To: design team
Subject: kick-off, tracked building-block robot with a ball claw and a catapult

We sell construction toys online. Customers of ten and up want a robot that they build themselves and that then does something: it drives to a foam ball, picks it up and throws it. It travels by parcel and has no shop assistant behind it, so a damaged or lost piece must be replaceable singly, not end in a return. Plan for 40,000 kits a year.

What it must do:
- Lift a 60 mm foam ball of up to 10 g off the floor, load it and throw it forward, clear of its own claw.
- Notice by itself when a ball lies in front of the claw; otherwise take orders from a phone.
- Drive at 0.25 m/s or more on hard floors, and climb a carpeted 10° ramp.
- Play for an hour on a charge, at 7.4 V nominal, charged from USB.
- Survive a child forcing the arm or claw by hand.
- Stop every movement with one switch.

Limits:
- With the arm down: 480 mm long, 220 mm wide, 400 mm high.
- 1.3 kg ready to play.
- Built and taken apart without tools; no joint may need more than 30 N from a child's fingers.
- EN 71 toy safety, with the battery cells out of a child's reach.
- The packed kit survives a 0.8 m drop.

It must mate with the construction sets that our customers own: holes on an 8.0 mm grid, 4.9 mm across, with counterbores 6.2 mm wide and 0.8 mm deep; beams 7.8 mm thick, stacked at 8 mm; cross axles 4.8 mm across.

Indoor use only. Processes and suppliers are open.

## Design

**What the ball and the child ask for**

The ball weighs 0.1 N, so it hardly loads anything. The machine's own weight and the child's hands do.

At the 1.3 kg limit a 10° ramp takes 1.3 × 9.81 × sin 10° = 2.2 N. Rolling resistance, taken as 0.15 of the weight, adds 1.9 N. The arm must lift itself, and its drive must outlive being forced. About 170 pins must hold in play and still yield to fingers.

**Who throws: the arm or a separate lever**

The arm could throw the ball itself. But its jaws turn 39° at their servo to open, which takes at least 0.06 s at 609°/s. An arm at the same speed turns as far in that time, so the release direction would wander.

I separate the jobs. The arm swings from 8° below its driving position to 176° above it and drops the ball about 50 mm onto a cocked lever at the tail. The lever then throws forward over the robot.

**A frame made of its own motors**

A one-piece tub would be stiff, but it leaves little to build, and one crack writes off the robot. Instead the two track motor boxes lie side by side and form the rear leg of the frame. Beams form the front leg at a right angle to it.

Each track runs round a triangle of three 14-tooth sprockets. A low oval loop would also drive, but the arm's axis has to stand about 155 mm above the floor to carry the ball over the deck, and would then need a post of its own. The triangle's apex already gives a high mounting.

The arm servo sits on a hollow saddle whose side walls run back to the legs. There, pins 16 mm apart take the arm's torque as a couple: 0.40 N m / 0.016 m / 2 sides = 12.5 N a pin from the servo's peak torque, with the arm's weight on top. A child who forces the arm can more than double that.

**Track drives**

Each box holds a size 130 motor and three 43:10 spur stages, 79.5:1 in all. The sprocket's pitch radius is 27.6 mm.

- Rated torque is 0.15 N m, so two tracks pull 2 × 0.15 / 0.0276 = 10.9 N against the 4.1 N needed.
- Unloaded speed is 130 rpm × 14 × 12.29 mm = 0.37 m/s.

The output journal runs in a polymer sleeve and, further in, on a steel pin. Each loop has 39 acetal links that clip onto one another. There is no tensioner; the upper run hangs in by its own slack.

**One servo for three jobs**

Arm, claw and catapult use the same 48 × 40 × 32 mm servo: an N20 motor and four stages, 246:1. It gives 0.14 N m rated and 0.40 N m peak.

The arm is estimated to ask 0.22 N m at mid-lift, where its weight stands furthest out. That is above rated and below peak. I plan on it only for a lift of a second or two, because a larger servo would add weight to the arm, which carries one itself.

Forcing by hand is the harder case. Stronger gears would only pass the overload on to the brackets. Instead the output shaft drives through a slip clutch, two noses of a spring ring in notches of the last gear, meant to let go at about 0.6 N m. The potentiometer is keyed to the shaft, so the servo keeps its zero after a slip.

At peak the last mesh carries 0.40 / 0.01075 = 37 N. Over 3.9 mm of face at module 0.5, with a form factor of 0.3, that is 64 MPa, and 95 MPa as the clutch slips. With friction and tolerance the clutch may slip anywhere from 0.5 to 0.9 N m, and at 0.9 the teeth see 143 MPa, too much for nylon that has taken up moisture. The last gear pair is therefore sintered steel, which yields only above 200 MPa, at about 10 g more a servo; a wider pair in nylon would push the servo's case into the pins of its bracket. The mesh before it carries 0.9 / 4.3 / 0.01075 = 19.5 N on 2 mm of face, or 65 MPa, and its driving gear is PA6-GF30; the faster gears stay acetal.

**Claw: both jaws from one shaft**

The servo turns one crank through a 1:1 gear pair. That crank's toothed sector turns its twin the other way, and bent links push the jaws shut. A second servo would add weight to the arm. Even at rated torque each jaw squeezes with roughly 0.7 N, seven times the ball's weight.

At the arm's lowest position the jaws' middle is about 36 mm above the floor, close to the ball's centre at 30 mm. An infrared sensor looks out between the jaws, with a baffle between emitter and receiver.

With the arm fully up, the right jaw opens past the mast on the deck. The mast stands 55 mm from the robot's middle, where the jaw clears it by about 5 mm. At 41 mm it would leave an estimated 0.5 mm, and a degree more of the arm would make them brush.

**Catapult: trading torque for speed**

A lever fixed to the servo would move the ball, 0.13 m out, at no more than 10.6 rad/s × 0.13 = 1.4 m/s. That is a hop of about 100 mm.

A four-bar linkage turns 37.6° of servo travel into about 104° of lever, 2.8 times as fast on average. The price is torque. At the cocked end the ratio is about 7.5:1, which leaves 0.40 / 7.5 = 0.05 N m at the lever. The ball asks 0.01 × 9.81 × 0.13 = 0.013 N m of that, and the lever's own weight comes on top.

**Pins, beams and the moulds behind them**

At 40,000 kits a year, with many repeats in each, every plastic piece that we make is injection moulded. Beams are ABS, parted through their middle with 0.6° of draft each way, so holes are tightest at mid-thickness. One tool serves several colours.

Pins, cross axles and track links are acetal, which springs and slides dry. A pin has split ends with barbs 5.4 mm across that open into the counterbores. The estimated force is 20 N, in or out. Screws appear only inside the modules, which arrive closed.

Servos also slide on T-shaped plates with a spring detent, so a whole module can be swapped.

**Supply and leads**

Two lithium-polymer cells of 1,200 mAh sit in a welded case that slides into the controller and is held by two pins. At an estimated 0.7 A in play they last 1.2 / 0.7 = 1.7 h.

The controller holds the Bluetooth link, the track bridges and the USB charger. Each servo has its own three-core lead; the sensor hangs on the claw servo. The lead to the forearm has a slack loop at the shoulder that pays out as the arm rises. The power switch gates the main supply, so it cuts every drive, and no other plug fits its port.

**Order of building and repair**

The child pins the motor boxes together, then adds cross panel and saddle, arm, legs, towers and tracks. The controller with the catapult drive, the deck and the battery follow. Repair runs the same way back. A broken beam or link is one piece in an envelope.

**Check against the brief**

- Length: met, about 420 of 480 mm with the jaws shut.
- Width: met, 200 of 220 mm over the front axles' ends.
- Height: met, about 345 of 400 mm with the lever upright.
- Mass: estimated at about 1.15 kg; to be weighed.
- Speed: met at 7.4 V: rolling resistance draws 0.17 A a motor through 7.0 ohm, which leaves 0.37 × (7.4 − 0.17 × 7.0) / 6.8 = 0.34 m/s against 0.25. Nearly empty cells, at 6 V, leave 0.26, too close on an assumed resistance; to be measured, with a faster gear ratio if it falls short.
- Ramp: pull is sufficient; the grip of acetal cleats on carpet is to be tested.
- Picking up and loading: the geometry fits a 60 mm ball; bounce on the lever is to be tested. A 50 mm ball would lie loose in the jaws.
- Throw clear of the claw: to be tested.
- Ball sensing and phone control: provided. With the arm down the sensor's axis only grazes the top of a ball between the jaws, so aim and range are to be tested, and the sensor must lean further down if it loses the ball there.
- Play time: 1.7 h by estimate; to be tested.
- Supply: met, two cells at 7.4 V. USB charging: provided; to be tested.
- One stop switch: missed. It cuts every drive, but a raised arm then sinks: at mid-lift 0.22 N m / 246 × 0.92⁴ = 0.6 mN m reaches the motor, whose idle friction is about 0.13 mN m. The arm servo needs a brake that grips without current, at some cost in room and weight, and so becomes a version of its own. Its case is full and cannot grow thicker between the bracket's pins, so how the brake finds room at one end has to be worked out.
- Grid: met as drawn: holes 4.9 mm on 8.0 mm, counterbores 6.2 × 0.8 mm, beams 7.8 mm, axles 4.8 mm. The moulded fit is to be tried on customers' sets.
- Tools: none needed to build, as the child joins only pins, axles, clips, slides and plugs; taking apart by hand is to be tested.
- Joint force: missed. One pin takes 20 N by estimate, but a piece on several pins, such as a sprocket on four, stays under 30 N only if it can be eased on and off pin by pin; to be tested. Pushed straight on, the sprocket takes 4 × 20 = 80 N, and the upper half of a jaw, on six pins, 6 × 20 = 120 N. Such pieces need pins with softer barbs, at most 30 / 6 = 5 N each. A lower barb won't do: a quarter of its 0.25 mm rise over the hole is 0.06 mm, which the moulding tolerance can swallow. The split ends must bend more easily instead. Their shape, and which pieces get such pins, has to be worked out; their hold in play is to be tested. The claw servo clicks onto two slide plates at once, 2 × 20 = 40 N; their spring leaves must give at 15 N or less.
- Forced arm or claw: to be tested. The steel gear pair stands the 143 MPa of a clutch that slips as late as 0.9 N m.
- EN 71 and the 0.8 m drop: to be tested; the cells are behind a weld.

One more weak spot is mine. Repeated lifts may warm the arm servo's resettable fuse, which holds 0.35 A, until it trips: mid-lift draws 0.05 + 0.22 / 0.48 = 0.51 A. This stays open. The fuse's trip time and the motor's heat at that current have to be worked out before release; if they fall short, the arm must get lighter or its servo a stronger motor and fuse.

The model that follows still lacks the softer barbs, the softer leaves and the brake. No mould for pins, servos or the pieces that fit onto a servo is released until all three are in.

design.py (build123d, millimetres) builds the pieces and their assembly, and ends with product, the parts list, where each made piece names the folder of its shop programs. Its other words: bodies: what moves as one, the first standing still; joins: how the copies of a body hold; joints: a tree, each at 0 in the pose drawn; loops: pins that close a linkage; couples: gears, screws, belts and cables; rolls: how it runs on the floor; cables: drawn only; order: each copy with the way it comes from, and how far; show: about six seconds of the product at work; along: threaded on before the wire is fixed; yearly: how many are made in a year; spec: the ratings, loads, sizes and flows of such a product; drives: what moves each axis; tools: tool points with their payload. Part 1 of 4:

FILE: design.py
"""Tracked building-block robot with a ball claw and a catapult, pinned together from a moulded kit."""
import functools
import math
from contextlib import contextmanager

from build123d import *


# ---- The kit's grid: every beam, panel and module mates on these sizes
GRID = 8
HOLE = 4.9
SINK_D, SINK = 6.2, 0.8  # counterbore that takes a pin's collar or barb
WIDE, THICK = 7.4, 7.8  # section of a beam
HALF = THICK / 2
GRIP = 7.0  # wall behind which a barb catches
CORE_D, CORE_DEEP, CORE_OFF = 1.4, 3, 2.0  # small cores between the holes
DIAGONAL = GRID * math.sqrt(2)
DRAFT = 0.6
WALL, LEAD_IN = 1.4, 0.3
PIN_D, PIN_BORE, PIN_SLIT, PIN_SLIT_LONG = 4.8, 3.1, 1.2, 6
COLLAR_D, COLLAR = 5.9, 1.4
BARB_D, BARB_AT, BARB_RAMP, PIN_END = 5.4, 7.1, 40, 7.9  # a pin goes in and comes out at about 20 N
BEAD_D, BEAD_RAMP, BEAD_SLIT = 5.2, 15, (1.8, 12.6)  # a long pin's bead holds the middle beam until the outer one is on
AXLE_ARM, AXLE_PRESS = 1.8, 0.08
BUSH_D, BUSH_WAIST = 7.4, 6.8
# Slide connector: a square plate on a neck runs in a T-slot; the stud on its spring leaf clicks into a dimple at about 20 N
PLATE, PLATE_THICK, NECK, LIP, SLOT_PLAY = 16, 2, 7.8, 2, 0.1
SLOT_DEEP, SLOT_HALF, MOUTH_HALF = LIP + PLATE_THICK + 2 * SLOT_PLAY, PLATE / 2 + SLOT_PLAY, NECK / 2 + 2 * SLOT_PLAY
PLATE_UNDER = LIP + 2 * SLOT_PLAY
DIMPLE_D, DIMPLE, DETENT_D, DETENT, DETENT_FLANK = 3, 0.8, 2.9, 0.7, 50
LEAF, LEAF_THICK, LEAF_ROOT, LEAF_TIP = 3, 1.2, -7, 2

# ---- Tracks
TEETH, LINKS = 14, 39
TRACK_Y, TRACK_WIDE = 72, 36
FRONT_LEG, REAR_LEG, MOTOR_OFFSET = 80, 96, 8
IDLER_TOP, IDLER_FRONT, DRIVE_WHEEL = (0, 0), (0, -FRONT_LEG), (REAR_LEG, MOTOR_OFFSET)
LINK_PITCH = 12.29  # closes the loop over the three sprockets
PITCH_R = LINK_PITCH / 2 / math.sin(math.pi / TEETH)
LINK_LONG, LINK_IN, LINK_TREAD, LINK_FACE, LINK_CLEAT = 10.6, 5.2, 7.2, 8.8, 10.3
LINK_SIDE, LINK_ARM, LINK_ARM_THICK, LINK_ARM_R, LINK_HOLE_Y = (9.7, 11), 4.3, 2.4, 3.2, 14
ROLLER_D, STUD_D, STUD_PLAY, STUD_CATCH, GUIDE_PLAY = 5.6, 2.8, 0.09, 0.15, 0.5
CLIP_X, CLIP_Y, CLIP_SLIT, CLIP_ROOT = (-3.4, 2.7), (7, 8.7), (0.15, 1.3), 4.2  # the sprung jaw gives 0.3 at 2% strain
SPROCKET_D, SEAT_R, TOOTH_TIP_R, TOOTH_THICK = 65, 3.3, 2.1, 3.6
SPROCKET_RIM_D, SPROCKET_RING_D, SPROCKET_RIB, SEAT_OPEN = 42, 31, 1.4, 112

X, Y, Z = Vector(1, 0, 0), Vector(0, 1, 0), Vector(0, 0, 1)
ADD, CUT = Mode.ADD, Mode.SUBTRACT
# Sketch planes by the way a feature grows, each with the piece's other two axes in order
ALONG_X = Plane((0, 0, 0), x_dir=Y, z_dir=X)  # (y, z)
ALONG_Y = Plane((0, 0, 0), x_dir=Z, z_dir=Y)  # (z, x)


# ---------------------------------------------------------------- outlines and features
def polar(radius, degrees, centre=(0, 0)):
    return centre[0] + radius * math.cos(math.radians(degrees)), centre[1] + radius * math.sin(math.radians(degrees))


def rect(x0, x1, y0, y1, r=0):
    with BuildSketch() as outline:
        with Locations(((x0 + x1) / 2, (y0 + y1) / 2)):
            RectangleRounded(abs(x1 - x0), abs(y1 - y0), r) if r else Rectangle(abs(x1 - x0), abs(y1 - y0))
    return outline.faces()


def square(size, r=0):
    return rect(-size / 2, size / 2, -size / 2, size / 2, r)


def discs(d, *centres):
    with BuildSketch() as outline:
        with Locations(*(centres or [(0, 0)])):
            Circle(d / 2)
    return outline.faces()


def poly(*corners, r=0):
    with BuildSketch() as outline:
        with BuildLine():
            FilletPolyline(*corners, radius=r, close=True) if r else Polyline(*corners, close=True)
        make_face()
    return outline.faces()


def bars(*runs, wide=WIDE):
    """Round-ended bars, each from its first point to its last."""
    with BuildSketch() as outline:
        for run in runs:
            a, b = Vector(run[0]), Vector(run[-1])
            with Locations((a + b) / 2):
                SlotCenterToCenter((b - a).length, wide, rotation=math.degrees(math.atan2((b - a).Y, (b - a).X)))
    return outline.faces()


def cross(arm, d=HOLE, at=(0, 0), turn=0):
    """Section of a cross axle, or of the hole that takes one."""
    with BuildSketch() as outline:
        with Locations(at):
            Rectangle(d + 1, arm, rotation=turn)
            Rectangle(arm, d + 1, rotation=turn)
            Circle(d / 2, mode=Mode.INTERSECT)
    return outline.faces()


def prisms(outline, start, end, plane=Plane.XY, draft=DRAFT):
    """The outline from start to end along the plane's normal, narrowing toward end by the draft."""
    solids = []
    for face in outline:
        face = face if face.normal_at().Z > 0 else -face
        solid = Solid.extrude_taper(face, Z * abs(end - start), draft) if draft else Solid.extrude(face, Z * abs(end - start))
        grows_up = solid.center().Z > 0
        solids.append(plane.offset(start).location * (solid if grows_up == (end > start) else solid.mirror(Plane.XY)))
    return solids


def pad(outline, start, end, plane=Plane.XY, draft=DRAFT, mode=ADD):
    add(prisms(outline, start, end, plane, draft), mode=mode)


def pocket(outline, start, end, plane=Plane.XY, draft=DRAFT):
    add(prisms(outline, start, end, plane, draft), mode=CUT)


def parted(outline, low, high, parting=0, plane=Plane.XY):
    """A pad that is widest at the mould's parting."""
    add(prisms(outline, parting, low, plane) + prisms(outline, parting, high, plane))


def window(outline, low, high, parting=0, plane=Plane.XY):
    """An opening that is narrowest at the mould's parting."""
    add(prisms(outline, low, parting, plane) + prisms(outline, high, parting, plane), mode=CUT)


def cones(d, centres, start, end, plane=Plane.XY):
    """Round cores from start to end, where they are d across; they widen toward start by the draft."""
    deep, way = abs(end - start), math.copysign(1, end - start)
    core = Solid.make_cone(d / 2 + deep * math.tan(math.radians(DRAFT)), d / 2, deep)
    return [plane.location * Plane((*centre, start), x_dir=(1, 1, 0), z_dir=Z * way).location * core for centre in centres]


def bore(d, centres, start, end, plane=Plane.XY):
    if centres:
        add(cones(d, centres, start, end, plane), mode=CUT)


def through(d, centres, low, high, parting=0):
    """A hole cored from both halves of the mould."""
    bore(d, centres, low - 0.2, parting)
    bore(d, centres, high + 0.2, parting)


def lead_in(d, centre, face, way):
    """Chamfers a hole's mouth; way (1 or -1 along z) points into the piece."""
    add(Solid.make_cone(d / 2 + LEAD_IN + 0.1, d / 2 - 0.1, LEAD_IN + 0.2, Plane((*centre, face - way * 0.1), z_dir=Z * way)), mode=CUT)


def straight_seat(d, centre, mouth, end):
    """A bore that grips or guides: it has a lead-in and no draft."""
    pocket(discs(d, centre), mouth, end, draft=0)
    lead_in(d, centre, mouth, math.copysign(1, end - mouth))


def square_seat(size, mouth, end):
    pocket(square(size), mouth, end, draft=0)
    pocket(square(size + 2 * LEAD_IN), mouth, mouth + math.copysign(LEAD_IN, end - mouth), draft=45)


def pin_holes(centres, half=HALF, mid=0):
    """Holes for the kit's pins, along z and counterbored at both ends."""
    through(HOLE, centres, mid - half, mid + half, mid)
    for way in (1, -1):
        bore(SINK_D, centres, mid + way * (half + 0.3), mid + way * (half - SINK))


def side_holes(centres, face, way, plane, deep=GRIP + 0.4):
    """Holes for the kit's pins from one face (way: 1 or -1 along the plane's normal); the barb catches behind the wall."""
    bore(HOLE - 0.04, centres, face - way * 0.3, face + way * deep, plane)
    bore(SINK_D, centres, face - way * 0.3, face + way * SINK, plane)


def cores(centres, plane=Plane.XY, half=HALF, mid=0):
    for way in (1, -1):
        bore(CORE_D, centres, mid + way * (half + 0.2), mid + way * (half - CORE_DEEP), plane)


def row(count, start=(0, 0), degrees=0, pitch=GRID):
    return [polar(k * pitch, degrees, start) for k in range(count)]


def between(run, off=CORE_OFF):
    """Places of the small cores beside each web of a row of holes."""
    spots = []
    for a, b in zip(run, run[1:]):
        heading = math.degrees(math.atan2(b[1] - a[1], b[0] - a[0]))
        spots += [polar(off, heading + turn, ((a[0] + b[0]) / 2, (a[1] + b[1]) / 2)) for turn in (90, -90)]
    return spots


def holes_of(*runs):
    return list({(round(x, 3), round(y, 3)) for run in runs for x, y in run})


def cores_of(*runs):
    """Small cores of a beam; those that would meet in an inside corner are left out."""
    spots = [s for run in runs if math.dist(run[0], run[1]) < GRID + 0.1 for s in between(run)]
    clear = lambda s: all(math.dist(s, h) > 4.3 for h in holes_of(*runs)) and sum(math.dist(s, o) < 3.5 for o in spots) == 1
    return [s for s in spots if clear(s)]


def dimple(centre, floor, way, plane=Plane.XY):
    """In a T-slot's floor; way points into the floor."""
    bore(DIMPLE_D, [centre], floor - way * 0.2, floor + way * DIMPLE, plane)


# ---------------------------------------------------------------- beams
def axle_holes(centres, half=HALF, mid=0):
    """Cross holes that grip an axle at their middle."""
    ease = half * math.tan(math.radians(DRAFT))
    for centre in centres:
        window(cross(AXLE_ARM - AXLE_PRESS + 2 * ease, HOLE + 2 * ease, centre), mid - half, mid + half, mid)


def beam(*runs, crosses=()):
    with BuildPart() as piece:
        parted(bars(*runs), -HALF, HALF)
        pin_holes([h for h in holes_of(*runs) if h not in crosses])
        axle_holes(crosses)
        cores(cores_of(*runs))
        for run in runs:
            if math.dist(run[0], run[1]) > GRID + 0.1:  # the longer webs of a slanted run are sunk
                heading = math.degrees(math.atan2(run[1][1] - run[0][1], run[1][0] - run[0][0]))
                for a in run[:-1]:
                    web = polar(DIAGONAL / 2, heading, a)
                    for way in (1, -1):
                        pocket(bars([polar(0.9, heading + 90, web), polar(0.9, heading - 90, web)], wide=3.2), way * HALF, way * (HALF - CORE_DEEP))
    return piece.part


@functools.cache
def make_beam(holes):
    return beam(row(holes))


def make_lever_beam():
    return beam(row(15), crosses=[(0, 0), (2 * GRID, 0)])


def make_fork_beam():
    return beam(row(4), row(2, degrees=90))


def make_leg_beam():
    return beam(row(8), row(4, degrees=90), crosses=[(0, 0)])


def make_t_beam():
    return beam(row(3, (0, -GRID), 90), row(3))


def make_rail_beam():
    return beam(row(7), row(3, (4 * GRID, 0), 90))


def make_bent_beam():
    """Seven holes from the bend along x, two more bent 45 degrees."""
    return beam(row(7), row(3, degrees=135))


def make_strut_beam():
    return beam(row(6), row(3, degrees=135))


LINK_BEND = (3 * GRID, 0)
LINK_END = polar(3 * DIAGONAL, 45, LINK_BEND)
LINK_CHORD, LINK_SKEW = math.hypot(*LINK_END), math.degrees(math.atan2(LINK_END[1], LINK_END[0]))


def make_bent_link():
    return beam(row(4), row(4, LINK_BEND, 45, DIAGONAL))


HOOK_BEND = (6 * GRID, 0)
HOOK_TIP = polar(3 * DIAGONAL, 45, HOOK_BEND)


@functools.cache
def make_hook_beam():
    """Seven holes, a slanted run, and three holes square to the first."""
    return beam(row(7), row(4, HOOK_BEND, 45, DIAGONAL), row(3, HOOK_TIP, 90))


def grid_of(count):
    return [(GRID * (i - (count - 1) / 2), GRID * (j - (count - 1) / 2)) for i in range(count) for j in range(count)]


@functools.cache
def make_block():
    with BuildPart() as piece:
        parted(square(2 * GRID + WIDE, WIDE / 2), -HALF, HALF)
        pin_holes(grid_of(3))
        through(2 * CORE_D, grid_of(2), -HALF, HALF)
    return piece.part


# ---------------------------------------------------------------- pins, axles, bush
def tip_slit(last, way):
    return bars([(last + way * (PIN_END - PIN_SLIT_LONG), 0), (last + way * (PIN_END + 1), 0)], wide=PIN_SLIT)


def long_tip_slit():
    """Lies square to the bead's slit, so that each has room to spring."""
    return prisms(tip_slit(GRID, 1), -PIN_D, PIN_D, Plane.XZ, draft=0)


def relief(d, start, end, turn=0):
    """Trims a barb or bead to two crescents, which close to the pin's own size with its slit."""
    with BuildSketch() as outside:
        Circle(PIN_D)
        SlotOverall(d, PIN_D, rotation=turn, mode=CUT)
    return prisms(outside.faces(), start, end, ALONG_X, draft=0)


def pin(reach):
    """Along x with its collar at the origin: one barb a grid step behind it, the other so many steps ahead."""
    last, r = (reach - 1) * GRID, PIN_D / 2
    barb_top, bead_top = BARB_D / 2 + 0.03, BEAD_D / 2 + 0.02
    barb_run, bead_run = (barb_top - r) / math.tan(math.radians(BARB_RAMP)), (bead_top - r) / math.tan(math.radians(BEAD_RAMP))
    barb = lambda x, way: [(x + way * BARB_AT, r), (x + way * (BARB_AT + barb_run), barb_top), (x + way * PIN_END, r - 0.06), (x + way * PIN_END, PIN_BORE / 2)]
    collar = [(-COLLAR / 2, r), (-COLLAR / 2, COLLAR_D / 2), (COLLAR / 2, COLLAR_D / 2), (COLLAR / 2, r)]
    bead = [(last - bead_run, r), (last, bead_top), (last + bead_run, r)] if last else []
    slits = tip_slit(0, -1) + (bars([(x, 0) for x in BEAD_SLIT], wide=PIN_SLIT) if last else tip_slit(0, 1))
    with BuildPart() as piece:
        with BuildSketch(Plane.XY.rotated((45, 0, 0))):
            Polygon(*barb(0, -1)[::-1], *collar, *bead, *barb(last, 1), align=None)
        revolve(axis=Axis.X)
        pocket(slits, -PIN_D, PIN_D, draft=0)
        if last:
            add(long_tip_slit(), mode=CUT)
            add(relief(BEAD_D, last - 1, last + 1), mode=CUT)
        add(relief(BARB_D, -GRID, -GRIP) + relief(BARB_D, last + GRIP, last + GRID, 90 if last else 0), mode=CUT)
    return piece.part


def make_pin():
    return pin(1)


def make_long_pin():
    return pin(2)


def make_axle(steps, stop=False):
    """Along x, about its middle; a stop axle has a head at its -x end that lies in a counterbore."""
    half = steps * GRID / 2 - 0.1
    with BuildPart() as piece:
        pad(cross(AXLE_ARM, PIN_D), -half, half, ALONG_X, draft=0)
        chamfer(piece.edges().filter_by(GeomType.LINE).filter_by(Axis.X, reverse=True), LEAD_IN)
        with BuildSketch():
            Polygon((-half, 0), (-half, PIN_D / 2 - 0.5), (1 - half, PIN_D / 2 + 0.5), (half - 1, PIN_D / 2 + 0.5), (half, PIN_D / 2 - 0.5), (half, 0), align=None)
        revolve(axis=Axis.X, mode=Mode.INTERSECT)
        if stop:
            pad(discs(COLLAR_D), -half - 0.1, SINK - half - 0.05, ALONG_X, draft=0)
    return piece.part


def make_bush():
    with BuildPart() as piece:
        with BuildSketch():
            Polygon((-HALF, 0), (-HALF, BUSH_D / 2), (1.4 - HALF, BUSH_D / 2), (1.8 - HALF, BUSH_WAIST / 2), (HALF - 1.8, BUSH_WAIST / 2), (HALF - 1.4, BUSH_D / 2), (HALF, BUSH_D / 2), (HALF, 0), align=None)
        revolve(axis=Axis.X)
        pocket(cross(AXLE_ARM - AXLE_PRESS, PIN_D - 0.06), -HALF, HALF, ALONG_X, draft=0)
    return piece.part


# ---------------------------------------------------------------- track
def make_track_link():
    """Clips on the y axis, roller and studs one pitch along x, tread toward z. A clip's stiff jaw takes the pull, the other springs."""
    half, (side_in, side_out), (clip_in, clip_out) = LINK_LONG / 2, LINK_SIDE, CLIP_Y
    socket_r, throat = STUD_D / 2 + STUD_PLAY, STUD_D / 2 - STUD_CATCH
    mouth = poly((0, -socket_r), (-1.5, -throat), (-LINK_ARM_R - 0.1, -socket_r - LEAD_IN), (-LINK_ARM_R - 0.1, socket_r + LEAD_IN), (-1.5, throat), (0, socket_r))
    with BuildPart() as piece:
        pad(rect(-half, half, -TRACK_WIDE / 2, TRACK_WIDE / 2), LINK_TREAD, LINK_FACE)
        for s in (1, -1):
            pad(rect(0.05 - half, half - 0.05, s * side_in, s * side_out), LINK_TREAD, -LINK_IN)
        fillet(piece.edges().filter_by(Axis.Y).group_by(Axis.Z)[0].group_by(Axis.X)[0], 4)
        for s in (1, -1):
            arm_from, arm_to = s * (LINK_ARM + 0.1), s * (LINK_ARM + LINK_ARM_THICK)
            pad(rect(s * (half - 0.05), s * (half - 1.5), 0.05 - TRACK_WIDE / 2, TRACK_WIDE / 2 - 0.05), LINK_FACE, LINK_CLEAT, draft=5)
            pocket(rect(-2.8, 2.8, s * 4.6, s * 7), LINK_FACE, LINK_FACE - 0.6)
            pad(rect(LINK_ARM_R + 0.5, half - 0.1, s * (TOOTH_THICK / 2 + GUIDE_PLAY), s * (side_in + 0.6)), LINK_TREAD, -LINK_ARM_R)  # runs beside the teeth
            pad(rect(-LINK_ARM_R, LINK_ARM_R, half - 1.2, LINK_PITCH), arm_from, arm_to, ALONG_Y, draft=0)
            pad(rect(half - 1.2, half + 0.15, arm_from, arm_to), 0, LINK_TREAD, draft=1)
            pad(discs(2 * LINK_ARM_R, (0, LINK_PITCH)), arm_from, arm_to, ALONG_Y, draft=0)
            pad(discs(STUD_D, (0, LINK_PITCH)), arm_to, s * (clip_out - 0.1), ALONG_Y, draft=0)
            pad(rect(*CLIP_X, s * clip_in, s * clip_out), LINK_TREAD, -LINK_ARM_R)
            pad(rect(CLIP_X[0], -socket_r - LEAD_IN, s * (clip_in + 0.6), s * (side_in + 0.6)), LINK_TREAD, -LINK_ARM_R)
            pocket(mouth + discs(2 * socket_r), s * (clip_in - 0.2), s * (clip_out + 0.2), ALONG_Y, draft=0)
            pocket(rect(*CLIP_SLIT, s * (clip_in - 0.2), s * (clip_out + 0.2)), 0, CLIP_ROOT)
        pad(discs(ROLLER_D, (0, LINK_PITCH)), -LINK_ARM - 1, LINK_ARM + 1, ALONG_Y, draft=0)
        pocket(rect(LINK_PITCH - 1, LINK_PITCH + 1, 1 - LINK_ARM, LINK_ARM - 1), ROLLER_D / 2 + 0.1, -1.2)
        pad(square(4.4), LINK_FACE, LINK_FACE + 0.5)
        bore(HOLE, [(0, s * LINK_HOLE_Y) for s in (1, -1)], LINK_FACE + 0.2, LINK_TREAD - 0.2)
    return piece.part


SPROCKET_PINS = [polar(GRID, 90 * k) for k in range(4)]


def make_sprocket():
    """A roller's seat lies on the x axis."""
    step = 360 / TEETH
    with BuildPart() as piece:
        with BuildSketch():
            with BuildLine():
                for k in range(TEETH):
                    seat, tip = polar(PITCH_R + SEAT_R - ROLLER_D / 2 - 0.15, k * step), polar(SPROCKET_D / 2 - TOOTH_TIP_R, (k + 0.5) * step)
                    next_seat = polar(PITCH_R + SEAT_R - ROLLER_D / 2 - 0.15, (k + 1) * step)
                    root = [polar(SEAT_R, k * step + turn, seat) for turn in (-SEAT_OPEN, 180, SEAT_OPEN)]
                    crown = [polar(TOOTH_TIP_R, (k + 0.5) * step + turn, tip) for turn in (-75, 0, 75)]
                    ThreePointArc(*root)
                    Line(root[2], crown[0])
                    ThreePointArc(*crown)
                    Line(crown[2], polar(SEAT_R, (k + 1) * step - SEAT_OPEN, next_seat))
            make_face()
        extrude(amount=TOOTH_THICK / 2, both=True)
        parted(discs(SPROCKET_RIM_D), -3, 3)
        for way in (1, -1):
            pocket(discs(SPROCKET_RIM_D - 2 * SPROCKET_RIB), way * 3, way * 1.2)
            pad(discs(SPROCKET_RING_D), way * 1.2, way * HALF)
            pocket(discs(SPROCKET_RING_D - 2 * SPROCKET_RIB), way * HALF, way * 1.2)
            for turn in (0, 90):
                pad(bars([polar(SPROCKET_RING_D / 2 - 1, turn), polar(SPROCKET_RING_D / 2 - 1, turn + 180)], wide=SPROCKET_RIB - 0.2), way * 1.2, way * (HALF - 0.2))
            for centre in SPROCKET_PINS + [(0, 0)]:
                pad(discs(GRID + 0.4, centre), way * 1.2, way * HALF)
        pin_holes(SPROCKET_PINS + [(0, 0)])
        through(PIN_D + 0.2, [(0, 0)], -HALF, HALF)
    return piece.part


# ---------------------------------------------------------------- frames, connectors and blocks
OVAL_R, OVAL_BAND = 5 * GRID + WIDE / 2, 4.2


def make_oval_frame():
    """Five holes along x, three along y, and an arc that joins their ends."""
    r, centre, tip, top = WIDE / 2, (0, -3 * GRID), (4 * GRID, 0), (0, 2 * GRID)
    meet, inner = math.degrees(math.atan2(3, 4)), OVAL_R - OVAL_BAND
    with BuildSketch() as outline:
        with BuildLine():
            Line((-r, 0), (-r, top[1]))
            ThreePointArc(polar(r, 180, top), polar(r, 135, top), polar(r, 90, top))
            ThreePointArc(polar(r, 90, top), polar(OVAL_R, 60, centre), polar(r, meet, tip))
            ThreePointArc(polar(r, meet, tip), polar(r, -30, tip), polar(r, -90, tip))
            Line(polar(r, -90, tip), (0, -r))
            ThreePointArc((0, -r), polar(r, 225), (-r, 0))
        make_face()
    with BuildSketch() as opening:
        with Locations(centre):
            Circle(inner)
        with Locations((r, r)):
            Rectangle(OVAL_R, OVAL_R, align=Align.MIN, mode=Mode.INTERSECT)
        fillet(opening.vertices(), 0.8)
    with BuildSketch() as groove:
        SlotArc(Edge.make_three_point_arc(*[polar(OVAL_R - OVAL_BAND / 2, turn, centre) for turn in (83, 63, 44)]), 1.4)
    with BuildPart() as piece:
        parted(outline.faces(), -HALF, HALF)
        window(opening.faces(), -HALF, HALF)
        for way in (1, -1):
            pocket(groove.faces(), way * HALF, way * (HALF - 1.5))
        pin_holes(row(3, (GRID, 0)) + [(0, GRID)])
        axle_holes([(0, 0), tip, top])
        cores(cores_of(row(5), row(3, degrees=90)))
    return piece.part


SPINE_NOSE, SPINE_GEARS, SPINE_TAIL = -32, 16, 64
CLAW_SERVO_X = 51.1


def make_claw_spine():
    """Carries the jaws at its nose, and on its frame the claw's gears and the journal of the servo's gear."""
    runs = [row(13, (SPINE_NOSE, 0)), row(5, (SPINE_GEARS, -2 * GRID), 90), row(7, (SPINE_TAIL, -3 * GRID), 90)]
    runs += [row(7, (SPINE_GEARS, s * 2 * GRID)) for s in (1, -1)]
    outline, journal = bars(*runs)[0], (CLAW_SERVO_X, 0)
    with BuildPart() as piece:
        parted([Face(outline.outer_wire())], -HALF, HALF)
        window([Face(wire) for wire in outline.inner_wires()], -HALF, HALF)
        pin_holes([hole for hole in holes_of(*runs) if math.dist(hole, journal) > GRID - 1] + [journal])
        through(3, [((CLAW_SERVO_X + x) / 2, 0) for x in (5 * GRID, SPINE_TAIL)], -HALF, HALF)
        cores([spot for spot in cores_of(*runs) if math.dist(spot, journal) > GRID + 2])
    return piece.part


def make_cross_block(pairs):
    """As many holes along z as along y, in one row."""
    end = (2 * pairs - 1) * GRID
    across = [(0, x) for x, _ in row(pairs, (pairs * GRID, 0))]
    with BuildPart() as piece:
        parted(bars([(0, 0), (end + GRID, 0)]), -HALF, HALF)
        pad(bars([(0, -GRID), (0, end)], wide=THICK + 0.1), -GRID, GRID, ALONG_Y, draft=0, mode=Mode.INTERSECT)
        pin_holes(row(pairs))
        for way in (1, -1):
            side_holes(across, way * HALF, -way, ALONG_Y, deep=HALF)
        cores(between(row(pairs)))
    return piece.part


def corner_core():
    # keeps the corner's walls thin
    return prisms(rect(-2.3, 2.3, -3.4, 1.9, 0.6), -HALF - 0.1, 2.4, ALONG_X)


def make_corner_connector(across, down):
    """Holes along z on the leg that lies along x, holes along x on the leg that hangs down."""
    holes = [(0, -z) for z, _ in row(down, (GRID, 0))]
    foot = -down * GRID - WIDE / 2
    with BuildPart() as piece:
        parted(bars([(-GRID, 0), (across * GRID, 0)]), -HALF, HALF)
        pocket(rect(-2 * GRID, -HALF, -GRID, GRID), -GRID, GRID, draft=0)
        pad(rect(-HALF, HALF, -WIDE / 2 - 0.15, WIDE / 2 + 0.15), 0, foot)
        fillet(piece.edges().group_by(Axis.Z)[0].filter_by(Axis.X), 3.2)
        fillet(piece.edges().group_by(Axis.Z)[-1].filter_by(Axis.Y).sort_by(Axis.X)[0], 1.5)
        pin_holes(row(across, (GRID, 0)))
        for way in (1, -1):
            side_holes(holes, way * HALF, -way, ALONG_X, deep=HALF)
        add(corner_core(), mode=CUT)
        cores(between(row(across, (GRID, 0))))
    return piece.part


def leaf_cores(low, top):
    """The hollow of a slide plate's neck, and the slit that frees its leaf."""
    half = NECK / 2 - WALL
    slit = [(LEAF_ROOT + 0.1, half - 0.08), (-LEAF_ROOT - 0.1, half - 0.08), (-LEAF_ROOT - 0.1, 0.08 - half), (LEAF_ROOT + 0.1, 0.08 - half),
            (LEAF_ROOT + 0.1, -LEAF / 2), (LEAF_TIP, -LEAF / 2), (LEAF_TIP, LEAF / 2), (LEAF_ROOT + 0.1, LEAF / 2)]
    return prisms(rect(LEAF_ROOT, -LEAF_ROOT, -half, half), low, top - LEAF_THICK) + prisms(poly(*slit), top - LEAF_THICK - 0.1, top + 0.1)


def detent(top):
    run = 1 / math.tan(math.radians(DETENT_FLANK))
    return Solid.make_cone(DETENT_D / 2, DETENT_D / 2 - DETENT * run, DETENT, Plane.XY.offset(top))


def slide_plate(face, skin):
    """Plate and neck on a skin whose face is at that height; it slides along x, and windows under its wings let the core through."""
    under, top = face + PLATE_UNDER, face + SLOT_DEEP
    for s in (1, -1):
        pocket(rect(-SLOT_HALF, SLOT_HALF, s * (NECK / 2 - 0.1), s * SLOT_HALF), face - skin - 0.1, face + 0.1)
    pad(rect(-PLATE / 2, PLATE / 2, -NECK / 2, NECK / 2, 0.6), under, face - skin)
    pad(square(PLATE, 1.2), under, top - LEAD_IN)
    pad(square(PLATE - 0.06, 1.2), top - LEAD_IN, top, draft=45)
    add(leaf_cores(face - skin - 0.1, top), mode=CUT)
    add(detent(top))


def make_slide_block():
    rim = [p for p in grid_of(5) if max(map(abs, p)) == 2 * GRID]
    sides = [row(5, polar(2 * DIAGONAL, turn - 135), turn) for turn in (0, 90, 180, 270)]
    with BuildPart() as piece:
        parted(square(4 * GRID + WIDE, WIDE / 2), -HALF, HALF)
        pocket(square(4 * GRID - WIDE, 1), -HALF, HALF - 1.6)
        pin_holes(rim)
        cores(cores_of(*sides))
        slide_plate(HALF, 1.6)
    return piece.part


CUBE, CUBE_HIGH = 2 * GRID + WIDE, 2 * GRID - 0.2
CUBE_WINDOW = (-3.6, 3.6, 6, CUBE_HIGH - GRIP)


def slot_cube_wings():
    return [solid for s in (1, -1) for solid in prisms(rect(s * (MOUTH_HALF - 0.6), s * (SLOT_HALF + 0.2), LIP - 0.2, SLOT_DEEP + 0.25), CUBE / 2 + 0.1, -SLOT_HALF, ALONG_X)]


def slot_cube_windows(s):
    """The window in which the barbs open, and half of the groove across the back."""
    x0, x1, z0, z1 = CUBE_WINDOW
    return prisms(rect(z0 - 0.1, z1 + 0.1, x0, x1) + rect(5.6, CUBE_HIGH - 4, CUBE / 2 - 2.8, CUBE), s * (CUBE / 2 + 0.1), 0, ALONG_Y)


def make_slot_cube():
    """Stands on z = 0; its T-slot opens toward x."""
    with BuildPart() as piece:
        pad(square(CUBE, WIDE / 2), 0, CUBE_HIGH)
        pocket(rect(-SLOT_HALF, CUBE, -MOUTH_HALF, MOUTH_HALF), 0, SLOT_DEEP)
        add(slot_cube_wings() + slot_cube_windows(1) + slot_cube_windows(-1), mode=CUT)
        dimple((0, 0), SLOT_DEEP, 1)
        side_holes([p for p in grid_of(3) if p[0] == 0], CUBE_HIGH, -1, Plane.XY)
        side_holes([p for p in grid_of(3) if p[0]], CUBE_HIGH, -1, Plane.XY, deep=CUBE_HIGH - 6)
        bore(2.4, grid_of(2), CUBE_HIGH + 0.1, CUBE_HIGH - 5.6)
    return piece.part


MOUNT_HALF, MOUNT_LOW, MOUNT_HIGH, MOUNT_DEEP, MOUNT_WALL = 46.5, -13, 12.5, 15.5, 1.6
MOUNT_FLAT, MOUNT_FALL, MOUNT_SEAM = 20, 3, 6.5  # its face falls from under the servo toward its ends, and a seam runs round it
MOUNT_U, MOUNT_W = -45.9, 6.5  # its face and its plate, in the chassis
MOUNT_FOOT = MOUNT_U + 12.1
MOUNT_LEGS = [(s * 2 * GRID, -MOUNT_W) for s in (1, -1)]
# Its side walls run on past the cross panel to the towers, and take the top axles and the front legs' pins
MOUNT_SIDE_IN, MOUNT_SIDE_OUT, MOUNT_SIDE_END = 45.1, 6 * GRID + HALF, MOUNT_U - 28.2
MOUNT_SIDE_HOLES = [(-MOUNT_W, MOUNT_U - u) for u, _ in row(4)]


def saddle_outline(inset=0.0, end_inset=0.0):
    end = MOUNT_HALF - inset - end_inset
    return rect(-end, end, MOUNT_LOW + inset, MOUNT_HIGH - inset, 4 - inset)


def under_saddle_face(down=0.0):
    half = [(-down, MOUNT_FLAT), (-down - MOUNT_FALL, MOUNT_HALF), (-MOUNT_DEEP, MOUNT_HALF)]
    return prisms(poly(*half, *[(z, -x) for z, x in half[::-1]]), 2 * MOUNT_LOW, 2 * MOUNT_HIGH, ALONG_Y, draft=0)


def make_servo_saddle():
    """A hollow saddle with the arm servo's plate on its face, z = 0."""
    with BuildPart() as piece:
        pad(saddle_outline(0.4), -MOUNT_SEAM, 1)
        add(under_saddle_face(), mode=Mode.INTERSECT)
        fillet([edge for edge in piece.edges() if edge.bounding_box().min.Z > -MOUNT_SEAM + 1 and abs(abs(edge.center().X) - MOUNT_FLAT) > 0.1], 1.2)
        pad(saddle_outline(), -MOUNT_DEEP, -MOUNT_SEAM)
        with BuildPart(mode=CUT):
            pad(saddle_outline(MOUNT_WALL, 0.4), -MOUNT_DEEP, 0)
            add(under_saddle_face(MOUNT_WALL), mode=Mode.INTERSECT)
        for s in (1, -1):
            side = poly((MOUNT_LOW + 1.4, -MOUNT_DEEP), (MOUNT_LOW + 2.2, MOUNT_SIDE_END), (MOUNT_HIGH - 2.2, MOUNT_SIDE_END), (MOUNT_HIGH - 1.4, -MOUNT_DEEP))
            pad(side, s * MOUNT_HALF, s * (MOUNT_SIDE_IN - 1), ALONG_X, draft=0)
            pad(bars(MOUNT_SIDE_HOLES), s * MOUNT_HALF, s * MOUNT_SIDE_OUT, ALONG_X)
            side_holes(MOUNT_SIDE_HOLES, s * MOUNT_SIDE_OUT, -s, ALONG_X)
            bore(CORE_D, between(MOUNT_SIDE_HOLES), s * (MOUNT_SIDE_OUT + 0.2), s * (MOUNT_SIDE_OUT - CORE_DEEP), ALONG_X)
        pocket(rect(-MOUNT_SIDE_IN, MOUNT_SIDE_IN, 2 * MOUNT_LOW, 2 * MOUNT_HIGH), MOUNT_SIDE_END, -MOUNT_DEEP)
        for x, _ in MOUNT_LEGS:
            pad(rect(x - 0.7, x + 0.7, MOUNT_LOW + 1, MOUNT_HIGH - 1), -1, 1 - MOUNT_DEEP)
        pad(discs(9.4, *MOUNT_LEGS), -1, MOUNT_FOOT)
        bore(SINK_D, MOUNT_LEGS, 0.1, MOUNT_FOOT + GRIP)
        side_holes(MOUNT_LEGS, MOUNT_FOOT, 1, Plane.XY, deep=GRIP)
        slide_plate(0, MOUNT_WALL)
    return piece.part


# ---------------------------------------------------------------- servo brackets: z along the servo's axis, the arm's open toward y, the crank's toward -y
BRACKET_OUT, BRACKET_IN, BRACKET_RIB, BRACKET_BOSS = 23.9, 21, 16.4, 17
HORN, HORN_LOW, HORN_HIGH, HORN_PRESS = 11, 16.3, 20.9, 0.06  # the servo's drive plate
CATCH, CATCH_RAMP = 0.7, 5  # the bracket spreads by that much at about 8 N, and shuts behind the plate
CATCH_IN, CATCH_OUT = 2.2, 4.8  # a catch runs on each side of the plate's screw
ARM_BASE, ARM_BASE_THICK, ARM_NECK_X, ARM_NECK_FOOT = -28, 3, -22, -40
CHEEK_PINS = [(-25, -16), (-17, -16)]
ARM_BRACKET_CORES = [[(-32.8, -25.4), (-32.8, -29), (-11, -29), (-5.4, -23), (-28, -23), (-28, -25.4)], [(-4.6, -21), (6.4, -10), (6.4, -7.4), (-4.6, -7.4)]]
CRANK_TOP, CRANK_BASE, CRANK_PINS = 28, 25.2, [(-GRID, GRID), (GRID, GRID)]
CRANK_PLATE = CRANK_TOP + PLATE_UNDER
ON_CRANK = Plane((0, 0, 0), x_dir=X, z_dir=Y).location


def catch_windows(side):
    """Through the wall on the drive side (1 or -1 along z): they form the square faces of the catches."""
    windows = [face for s in (1, -1) for face in rect(s * (CATCH_IN - 0.1), s * (CATCH_OUT + 0.1), side * (HORN / 2 + 0.2), -side * (HORN / 2 + 0.1))]
    return prisms(windows, side * (BRACKET_OUT + 0.1), side * (HORN_HIGH - CATCH))


def plate_slot(mouth, side):
    """Between two ribs on each wall: a flared way in over the catches, then a straight seat that grips the drive plate."""
    way, grip, wall = math.copysign(1, mouth), (HORN - HORN_PRESS) / 2, side * (BRACKET_IN + 0.4)
    entry, tip = way * HORN / 2, side * (HORN_HIGH - CATCH)
    half = [(grip, -way * (HORN / 2 + 0.1)), (grip, entry), (grip + 0.8, mouth)]
    between_walls = BRACKET_IN + abs(mouth + entry) * math.tan(math.radians(DRAFT))
    with BuildPart() as slot:
        pad(poly(*half, *[(-x, y) for x, y in half[::-1]]), -BRACKET_OUT, BRACKET_OUT, draft=0)
        pad(rect(-between_walls, between_walls, -HORN, HORN), mouth, -mouth, ALONG_Y, mode=Mode.INTERSECT)
        for s in (1, -1):
            pocket(poly((entry - way * 0.2, tip), (entry + way * 1.2, tip), (entry + way * CATCH_RAMP, wall), (entry - way * 0.2, wall)), s * CATCH_IN, s * CATCH_OUT, ALONG_X, draft=0)
        add(catch_windows(side), mode=CUT)
    return slot.solids()


def bracket_room(floor, mouth, boss_floor, ribs, side):
    """The room for the servo between the walls, from mouth to floor along y; its drive plate lies on that side."""
    slope = math.tan(math.radians(DRAFT))
    between_ribs, between_walls = BRACKET_RIB + abs(mouth - floor) * slope / 2, BRACKET_IN + (abs(mouth) + HORN / 2) * slope
    rooms = [(between_ribs, -55, 55, floor), (BRACKET_BOSS + 0.25, *boss_floor)] + [(between_walls, *rib) for rib in ribs]
    return [solid for half, x0, x1, end in rooms for solid in prisms(rect(-half, half, x0, x1), mouth, end, ALONG_Y)] + plate_slot(mouth, side)


def bracket_walls(side):
    """The catches' windows on the drive side, and on the other the cross hole of the stub axle."""
    add(catch_windows(side), mode=CUT)
    pocket(cross(AXLE_ARM - AXLE_PRESS + 0.06, HOLE + 0.06), -side * BRACKET_OUT, -side * (BRACKET_IN - 0.1))


def arm_bracket_room():
    return bracket_room(ARM_BASE, 13, (-30, -7.8, -20.5), [(-32.6, -29.8, -24), (-28.4, -21.7, -11.5), (-20.3, -13.7, -11.5), (-12.3, -7.8, -11.5), (7.8, 20, -20)], -1)


def crank_bracket_room():
    neck = [ON_CRANK * core for core in leaf_cores(CRANK_BASE - 0.2, CRANK_PLATE + PLATE_THICK)]
    return bracket_room(CRANK_BASE, -13, (-20, 20, 14), [(7.8, 20, 3.6), (-20, -7.8, 3.6)], 1) + neck


def crank_bracket_shoulders():
    """Cored along x, so that the walls stay thin up to the base."""
    section = lambda s: poly(*[(y, s * z) for y, z in ((12.6, 15), (12.6, BRACKET_IN), (22.2, BRACKET_IN), (CRANK_BASE, 18), (CRANK_BASE, 15))])
    return prisms(section(1) + section(-1), 13, -13, ALONG_X)


def make_arm_bracket():
    base = ARM_BASE - ARM_BASE_THICK
    holes = CHEEK_PINS + [(-9, -16)]
    with BuildPart() as piece:
        parted(poly((-35, base), (-35, -12), (-11, 12), (11, 12), (11, -9), (-10, base), r=2.5), -BRACKET_OUT, BRACKET_OUT)
        parted(rect(ARM_NECK_X - 11.7, ARM_NECK_X + 11.7, ARM_NECK_FOOT, base + 1, 0.8), -11.7, 11.7)
        add(arm_bracket_room(), mode=CUT)
        window(poly(*[(ARM_NECK_X + s * x, ARM_NECK_FOOT + y) for s in (1, -1) for x, y in [(MOUTH_HALF + 0.1, -1), (MOUTH_HALF + 0.1, LIP - 0.12), (SLOT_HALF + 0.12, LIP - 0.12), (SLOT_HALF + 0.12, SLOT_DEEP + 0.12)][::s]]), -11.8, 11.8)
        dimple((0, ARM_NECK_X), ARM_NECK_FOOT + SLOT_DEEP, 1, ALONG_Y)
        for way in (1, -1):
            pocket(rect(ARM_NECK_X - 9.5, ARM_NECK_X + 9.5, base - 3, base - 0.2), way * 11.8, way * 0.8)
            side_holes(holes, way * BRACKET_OUT, -way, Plane.XY, deep=GRID)
            for outline in ARM_BRACKET_CORES:
                pocket(poly(*outline), way * BRACKET_OUT, way * (BRACKET_RIB + 2.2))
        bracket_walls(-1)
    return piece.part


def make_crank_bracket():
    holes = row(3, (-GRID, 2 * GRID)) + CRANK_PINS
    under = CRANK_PLATE
    with BuildPart() as piece:
        parted(poly((-11.9, CRANK_TOP), (11.9, CRANK_TOP), (11.9, -11.7), (-11.9, -11.7), r=4.5), -BRACKET_OUT, BRACKET_OUT)
        for way in (1, -1):
            pocket(poly((CRANK_TOP + 1, way * 17.5), (CRANK_TOP + 1, way * 26), (20.5, way * 26)), -13, 13, ALONG_X, draft=0)
        parted(rect(0.1 - PLATE / 2, PLATE / 2 - 0.1, CRANK_TOP - 0.5, under + 0.5), -NECK / 2, NECK / 2)
        parted(rect(-PLATE / 2, PLATE / 2, under, under + PLATE_THICK, 0.5), -PLATE / 2, PLATE / 2)
        add(crank_bracket_room() + crank_bracket_shoulders(), mode=CUT)
        add(ON_CRANK * detent(under + PLATE_THICK - 0.03))
        for way in (1, -1):
            side_holes(holes, way * BRACKET_OUT, -way, Plane.XY, deep=GRIP + 0.5)
            bore(4, [(0, 9.2)], way * BRACKET_OUT, way * (BRACKET_BOSS + 1.6))
        bracket_walls(1)
    return piece.part


# ---------------------------------------------------------------- panels and fairings
PANEL_X, PANEL_Y, PANEL_SKIN = 43.9, 19.9, 1.05
PANEL_FACE_HOLES = [(s * 4 * GRID, y) for s in (1, -1) for y in (-2 * GRID, 0, 2 * GRID)]
PANEL_SIDE_HOLES, PANEL_END_HOLES = [(0, x) for x, _ in row(7, (-3 * GRID, 0))], row(5, (-2 * GRID, 0))
MAST_SOCKET = (26, 7)  # on the outer side, clear of the right jaw as it opens with the arm up
PANEL_SIDE_CORES = [(z, x) for x, z in between(row(7, (-3 * GRID, 0)))]
PANEL_CURL = 3.6  # beyond its side rails the skin curls down round the corner holes


def panel_curls(down=0.0, end=PANEL_X + 1, out=1):
    """What lies outside the skin's curl at the four corners, or outside a face so far down in it."""
    low, inner = HALF - PANEL_CURL, PANEL_Y - PANEL_CURL - 0.06
    with BuildSketch() as outside:
        with Locations((0, low)):
            Rectangle(2 * (PANEL_Y + out), THICK, align=(Align.CENTER, Align.MIN))
            SlotCenterToCenter(2 * inner, 2 * (PANEL_CURL - down), mode=CUT)
            Rectangle(2 * inner, 2 * THICK, mode=CUT)
    with BuildPart() as curls:
        pad(outside.faces(), -end, end, ALONG_X, draft=0)
        pocket(bars(PANEL_SIDE_HOLES, wide=THICK + 0.5) + rect(0, 2 * THICK, -3 * GRID, 3 * GRID), -PANEL_Y - out, PANEL_Y + out, ALONG_Y, draft=0)
    return curls.solids()


@functools.cache
def make_panel():
    """5 x 11, its skin toward z."""
    under, rail_end, x_in, y_in = HALF - PANEL_SKIN, 3.5 * GRID, PANEL_X - GRIP, PANEL_Y - GRIP
    with BuildSketch() as corners:  # the side rails end round
        Rectangle(THICK, 2 * rail_end + 0.4, align=(Align.MAX, Align.CENTER))
        SlotCenterToCenter(6 * GRID, THICK + 0.4, rotation=90, mode=CUT)
        Rectangle(2 * THICK, 6 * GRID, mode=CUT)
    with BuildPart() as piece:
        pad(rect(-PANEL_X, PANEL_X, -PANEL_Y, PANEL_Y, 0.6), HALF, -HALF)
        quarter = [(rail_end, y_in), (rail_end, PANEL_Y + 1), (x_in + 0.07, PANEL_Y + 1)]
        with BuildPart(mode=CUT):
            pad(poly(*[(sx * x, sy * y) for sx, sy in ((1, 1), (1, -1), (-1, -1), (-1, 1)) for x, y in quarter[::sx * sy]]), -HALF, under)
            add(panel_curls(PANEL_SKIN + 0.02), mode=CUT)
        pocket(corners.faces(), -PANEL_Y - 1, PANEL_Y + 1, ALONG_Y, draft=0)
        for sx, sy in ((1, 1), (1, -1), (-1, -1), (-1, 1)):  # webs from the rails to the corner holes
            pad(rect(sx * (3 * GRID - 1), sx * 4 * GRID, sy * (y_in + 0.3), sy * (PANEL_Y - 1.1)), under, -HALF)
        add(panel_curls(), mode=CUT)
        parted(discs(WIDE, *PANEL_FACE_HOLES), -HALF, HALF, HALF - PANEL_CURL)
        pin_holes(PANEL_FACE_HOLES)
        for way in (1, -1):
            side_holes(PANEL_SIDE_HOLES, way * PANEL_Y, -way, ALONG_Y)
            side_holes(PANEL_END_HOLES, way * PANEL_X, -way, ALONG_X, deep=GRIP + 0.15)
            bore(CORE_D, PANEL_SIDE_CORES, way * (PANEL_Y + 0.2), way * (PANEL_Y - CORE_DEEP), ALONG_Y)
            bore(CORE_D, between(PANEL_END_HOLES), way * (PANEL_X + 0.2), way * (PANEL_X - CORE_DEEP), ALONG_X)
    return piece.part


def make_mast_panel():
    with BuildPart() as piece:
        add(make_panel())
        pad(discs(WIDE + 0.6, MAST_SOCKET), HALF - PANEL_SKIN, -HALF)
        axle_holes([MAST_SOCKET])
    return piece.part


def bowed(top, bulge, bottom, floor):
    """Section (y, z) under a skin that runs from top through bulge to bottom."""
    with BuildSketch() as section:
        with BuildLine():
            ThreePointArc(top, bulge, bottom)
            Polyline(bottom, (bottom[0], floor), (top[0], floor), top)
        make_face()
    return section.faces()


SKIN = 1.3
TAIL_OUTLINE = [(-4, 19.9), (75.9, 19.9), (75.9, -19.8), (19.5, -19.8), (-4, 4.5)]
TAIL_BOW, TAIL_FLOOR, TAIL_RAIL = ((21, 68.3), (0, 67.4), (-21, 59.6)), 52.2, 60.1
TAIL_LIP, TAIL_LIP_END = ((15.6, 68.2), (19.7, 68), (19.7, 69.3)), 27  # along the front of its top edge
TAIL_RAIL_HOLES, TAIL_END_HOLES, TAIL_FACE_HOLES = [(64, x) for x, _ in row(10)], [(-8, 56), (-16, 56)], [(56, -15.4), (64, -15.4)]


def under_skin(bow, floor, down=0, start=-10, end=90):
    return prisms(bowed(*[(y, z - down) for y, z in bow], floor - 5), start, end, ALONG_X, draft=0)


@functools.cache
def tail_fairing():
    """x and y as in the tail (y up), z outward from the robot's middle."""
    rear = TAIL_OUTLINE[1][0]
    with BuildPart() as piece:
        pad(poly(*TAIL_OUTLINE), TAIL_FLOOR, 72)
        add(under_skin(TAIL_BOW, TAIL_FLOOR), mode=Mode.INTERSECT)
        with BuildPart(mode=CUT):
            add(under_skin(TAIL_BOW, TAIL_FLOOR, SKIN))
            pocket(rect(-9, 85, 12.85, 25), 70, TAIL_RAIL)
            pocket(rect(rear - GRIP - 0.1, 85, -25, -4), 70, TAIL_FLOOR)
            pocket(bars(TAIL_FACE_HOLES, wide=9), 70, TAIL_FLOOR)
            pocket(rect(rear - 1.05, 85, -25, 25), 70, TAIL_RAIL + 0.2)
            pocket(rect(-9, -2.8, -25, 25), 70, TAIL_RAIL + 0.2)
        with BuildPart():
            pad(poly(*TAIL_LIP), -3.7, TAIL_LIP_END, ALONG_X, draft=0)
            pad(poly((-4, 20), (2, 15), (TAIL_LIP_END - 7, 15), (TAIL_LIP_END, 20)), TAIL_RAIL, 72, draft=0, mode=Mode.INTERSECT)
        side_holes(TAIL_RAIL_HOLES, TAIL_OUTLINE[0][1], -1, ALONG_Y)
        bore(CORE_D, [(z, x) for x, z in between(row(10, (0, 64)))], TAIL_OUTLINE[0][1] + 0.2, TAIL_OUTLINE[0][1] - 4, ALONG_Y)
        pocket(rect(rear - GRID - 0.1, rear - GRIP - 0.1, -20.5, -10.4), TAIL_FLOOR, 59.2)  # room for a pin's barb
        side_holes(TAIL_END_HOLES, rear, -1, ALONG_X)
        bore(3.2, [(-7.2, 62.2), (-12.2, 60.8)], rear + 0.2, rear - 5.4, ALONG_X)
        pocket(bars(TAIL_FACE_HOLES, wide=6.6), 68, 60)
        bore(HOLE, TAIL_FACE_HOLES, 60.2, TAIL_FLOOR - 0.2)
    return piece.part


def make_tail_fairing_left():
    return tail_fairing()


def make_tail_fairing_right():
    with BuildPart() as piece:
        add(tail_fairing().mirror(Plane.YZ))
    return piece.part


NOSE_OUTLINE = [(20.5, 20.1), (20.5, 26), (37, 44), (75, 44), (79, 41), (80, 36), (75, 28), (64, 20.1)]
NOSE_BOW, NOSE_FLOOR = ((45, 44.6), (34, 46), (19, 43.2)), 36.1
NOSE_PINS, NOSE_FEET = [(56, 40), (64, 40)], [(40, 28), (40, 52)]


@functools.cache
def arm_fairing():
    """x and y as in the arm (y up), z outward from the robot's middle."""
    low = NOSE_OUTLINE[0][1]
    with BuildPart() as piece:
        pad(poly(*NOSE_OUTLINE), NOSE_FLOOR, 50)
        add(under_skin(NOSE_BOW, NOSE_FLOOR), mode=Mode.INTERSECT)
        with BuildPart(mode=CUT):
            add(under_skin(NOSE_BOW, NOSE_FLOOR, SKIN))
            pocket(rect(38, 85, 42.4, 50), 47, NOSE_FLOOR)
            pocket(bars(NOSE_PINS, wide=9.6), 47, NOSE_FLOOR)
            pocket(rect(56, 64, 40, 50), 47, NOSE_FLOOR)
            for _, x in NOSE_FEET:
                pocket(rect(x - 3.9, x + 3.9, low - 2, low + GRIP + 0.05), 47, NOSE_FLOOR + 0.2)
        pocket(bars(NOSE_PINS, wide=7), 47, NOSE_FLOOR + THICK)
        pin_holes(NOSE_PINS, mid=NOSE_FLOOR + HALF)
        side_holes(NOSE_FEET, low, 1, ALONG_Y)
    return piece.part


def make_arm_fairing_left():
    return arm_fairing()

def make_arm_fairing_right():
    with BuildPart() as piece:
        add(arm_fairing().mirror(Plane.YZ))
    return piece.part


CHEEK_OUTLINE = [(-35, -28), (-6, -28), (12, -11), (12, 12), (-10, 12), (-35, -12)]
CHEEK_ROOM = [(-33.5, -26.5), (-6.6, -26.5), (10.5, -10.4), (10.5, 10.5), (-9.4, 10.5), (-33.5, -12.6)]
CHEEK_FACETS = [[(-38, -8), (-21, -8), (-11.5, 3), (-11.5, 15), (-38, 15)], [(-6.5, -31), (-6.5, -19.5), (3, -8), (15, -8), (15, -31)], [(-31, -29), (-29.5, -24.4), (-15, -24.4), (-12.5, -29)]]


@functools.cache
def cheek():
    """About the arm's axis, y up, z outward."""
    with BuildPart() as piece:
        pad(poly(*CHEEK_OUTLINE, r=2), -HALF, HALF)
        pocket(poly(*CHEEK_ROOM, r=0.8), -HALF, HALF - 1.8)
        pad(bars(CHEEK_PINS, wide=14.4), HALF - 1.7, HALF - 2.8)
        for facet in CHEEK_FACETS:
            pocket(poly(*facet), HALF, HALF - 0.6, draft=20)
        pocket(bars(CHEEK_PINS, wide=12), HALF, HALF - 1.2, draft=20)
        pad(bars(CHEEK_PINS), HALF - 2, -HALF)
        pad(cross(1.1), HALF - 1.7, -HALF)  # keeps the bracket's stub axle in the servo
        pad(discs(WIDE, *CHEEK_PINS), HALF - 2, HALF - 0.4)
        pin_holes(CHEEK_PINS)
    return piece.part


def make_cheek_left():
    return cheek()


def make_cheek_right():
    with BuildPart() as piece:
        add(cheek().mirror(Plane.YZ))
    return piece.part


TIP_HALF, TIP_HIGH, TIP_EDGE, TIP_CROWN = 11.9, 11.9, 3.4, 6.2
TIP_HOLES = [(0, -GRID), (0, GRID)]


def make_jaw_tip():
    """A bowed panel, outward along z, with a pair of pin holes at its top and at its bottom."""
    arch = lambda down, half: [(z, x) for x, z in ((-half, TIP_EDGE - down), (0, TIP_CROWN - down), (half, TIP_EDGE - down))]
    with BuildSketch() as skin:
        with BuildLine():
            outer, inner = arch(0, TIP_HALF), arch(SKIN, TIP_HALF - 0.05)
            ThreePointArc(*outer)
            Line(outer[2], inner[2])
            ThreePointArc(*inner)
            Line(inner[0], outer[0])
        make_face()
    with BuildPart() as piece:
        for s in (1, -1):
            for t in (1, -1):
                pad(rect(s * (GRID - WIDE / 2), s * (GRID + WIDE / 2 + 0.1), t * (TIP_HIGH - GRIP), t * (TIP_HIGH + 0.5)), TIP_CROWN, -WIDE / 2)
        fillet(piece.edges().filter_by(Axis.Y).group_by(Axis.Z)[0], 3.2)
        pad(discs(WIDE), TIP_CROWN, -WIDE / 2)
        with BuildSketch(ALONG_Y):
            with BuildLine():
                ThreePointArc(*arch(SKIN / 2, TIP_HALF))
                Polyline(arch(SKIN / 2, TIP_HALF)[2], (-WIDE, TIP_HALF), (-WIDE, -TIP_HALF), arch(SKIN / 2, TIP_HALF)[0])
            make_face()
        extrude(amount=TIP_HIGH, both=True, mode=Mode.INTERSECT)
        pad(skin.faces(), -TIP_HIGH, TIP_HIGH, ALONG_Y, draft=0)
        bore(HOLE, [(0, 0)], TIP_CROWN + 0.2, -WIDE / 2 - 0.2)
        for way in (1, -1):
            side_holes(TIP_HOLES, way * TIP_HIGH, -way, ALONG_Y)
    return piece.part


GUARD_OUTLINE = [(20, -9), (50, -9.5), (68, 4), (70, 27), (48, 30), (27, 14)]
GUARD_PINS, GUARD_UNDER, GUARD_THICK = [(4 * GRID, 0), (5 * GRID, 0)], 3.4, 1.7


@functools.cache
def guard():
    """x along the jaw from its pivot, y into the claw; the plate lies toward z."""
    under = GUARD_UNDER
    with BuildPart() as piece:
        pad(poly(*GUARD_OUTLINE, r=4), under, under + GUARD_THICK)
        chamfer(piece.edges().group_by(Axis.Z)[-1], 0.7)
        pad(bars(GUARD_PINS, wide=10), under, under - 1)
        pad(discs(WIDE + 0.1, *GUARD_PINS), under, -HALF)
        pad(bars(GUARD_PINS, wide=4), under, -HALF)
        pocket(bars(GUARD_PINS, wide=7.6), under + GUARD_THICK, HALF, draft=15)
        pin_holes(GUARD_PINS)
    return piece.part


def make_guard_left():
    return guard()


def make_guard_right():
    with BuildPart() as piece:
        add(guard().mirror(Plane.XZ))
    return piece.part


SKID_HALF, SKID_THICK, SKID_FINGERS, SKID_FACE = 43.9, 1.8, (8, 22), -4.3


def skid_socket(s):
    """Grips the end of a front axle."""
    return prisms(cross(AXLE_ARM - AXLE_PRESS + 0.14, HOLE + 0.14), s * SKID_HALF, s * (SKID_HALF - GRIP), ALONG_X)


def make_skid():
    """x across the robot, y down the apron, z up the front leg from the front axle."""
    face = SKID_FACE
    edge = [(SKID_HALF, -HALF), (SKID_HALF, 12), (34, 22)]
    for x in SKID_FINGERS[::-1]:
        edge += [(x + 2, 24), (x + 6, 10), (x + 2, 10), (x - 2, 24)]
    with BuildPart() as piece:
        pad(poly(*edge, *[(-x, y) for x, y in edge[::-1]]), face + SKID_THICK, face)
        pad(rect(1 - SKID_HALF, SKID_HALF - 1, 0.05 - HALF, 1.6 - HALF), face + SKID_THICK, 2)
        for s in (1, -1):
            pad(rect(s * (SKID_HALF - GRIP), s * SKID_HALF, -HALF, HALF), face + SKID_THICK, GRID + WIDE / 2)
        fillet(piece.edges().group_by(Axis.Z)[-1].filter_by(Axis.X), 3.4)
        for s in (1, -1):
            side_holes([(0, GRID)], s * SKID_HALF, -s, ALONG_X)
            add(skid_socket(s), mode=CUT)
    return piece.part


# ---------------------------------------------------------------- gears, all
PRESSURE, BACKLASH, SHIFT = math.radians(20), 0.12, 0.35
PINION, WHEEL, FIRST_WHEEL = 10, 43, 31
SERVO_MODULE, FIRST_MODULE, MOTOR_MODULE, CLAW_MODULE = 0.5, 0.4, 0.6, 1
FIRST_WHEEL_WIDE, SERVO_WHEEL_WIDE, MOTOR_WHEEL_WIDE = 1.6, 2, 2.6
SERVO_PINION_WIDE, MOTOR_PINION_WIDE = 2.1, 2.9
CLAW_GEAR, CLAW_CRANK, CLAW_CRANK_R = 36, 16, 14
GEAR_PIN, GEAR_PLAY, STAGE_EFFICIENCY = 2, 0.08, 0.92
MESH_CLOSE = 0.05  # centres stand this much short, as the tooth forces take up the bores' play
SERVO_RATIO, MOTOR_RATIO = FIRST_WHEEL / PINION * (WHEEL / PINION) ** 3, (WHEEL / PINION) ** 3


@functools.cache
def teeth(module, count, shift=0.0, turn=0.0, only=None):
    """Involute teeth, the first at the angle turn; where only gives a number of them, the rest of the rim is plain."""
    involute = lambda angle: math.tan(angle) - angle
    pitch = module * count / 2
    base, root, tip = pitch * math.cos(PRESSURE), pitch - module * (1.25 - shift), pitch + module * (shift + (0.85 if shift > 0 else 1))
    half = lambda r: math.degrees((math.pi / 2 + 2 * shift * math.tan(PRESSURE) - BACKLASH) / count + involute(PRESSURE) - involute(math.acos(min(base / r, 1))))
    foot = max(base, root)
    flanks = [[polar(r, s * half(r)) for r in (foot, 0.6 * foot + 0.4 * tip, tip)] for s in (-1, 1)]
    with BuildSketch() as tooth:
        with BuildLine():
            for flank in flanks:
                ThreePointArc(*flank)
            Line(flanks[0][2], flanks[1][2])
            Polyline(flanks[0][0], polar(root - module / 2, -half(foot)), polar(root - module / 2, half(foot)), flanks[1][0])
        make_face()
    with BuildSketch() as outline:
        Circle(root)
        with PolarLocations(0, only or count, turn, 360 * (only or count) / count):
            add(tooth.sketch)
    return outline.faces()


def pinion_teeth(module):
    return teeth(module, PINION, SHIFT)


def wheel_teeth(module, count=WHEEL):
    return teeth(module, count, -SHIFT)
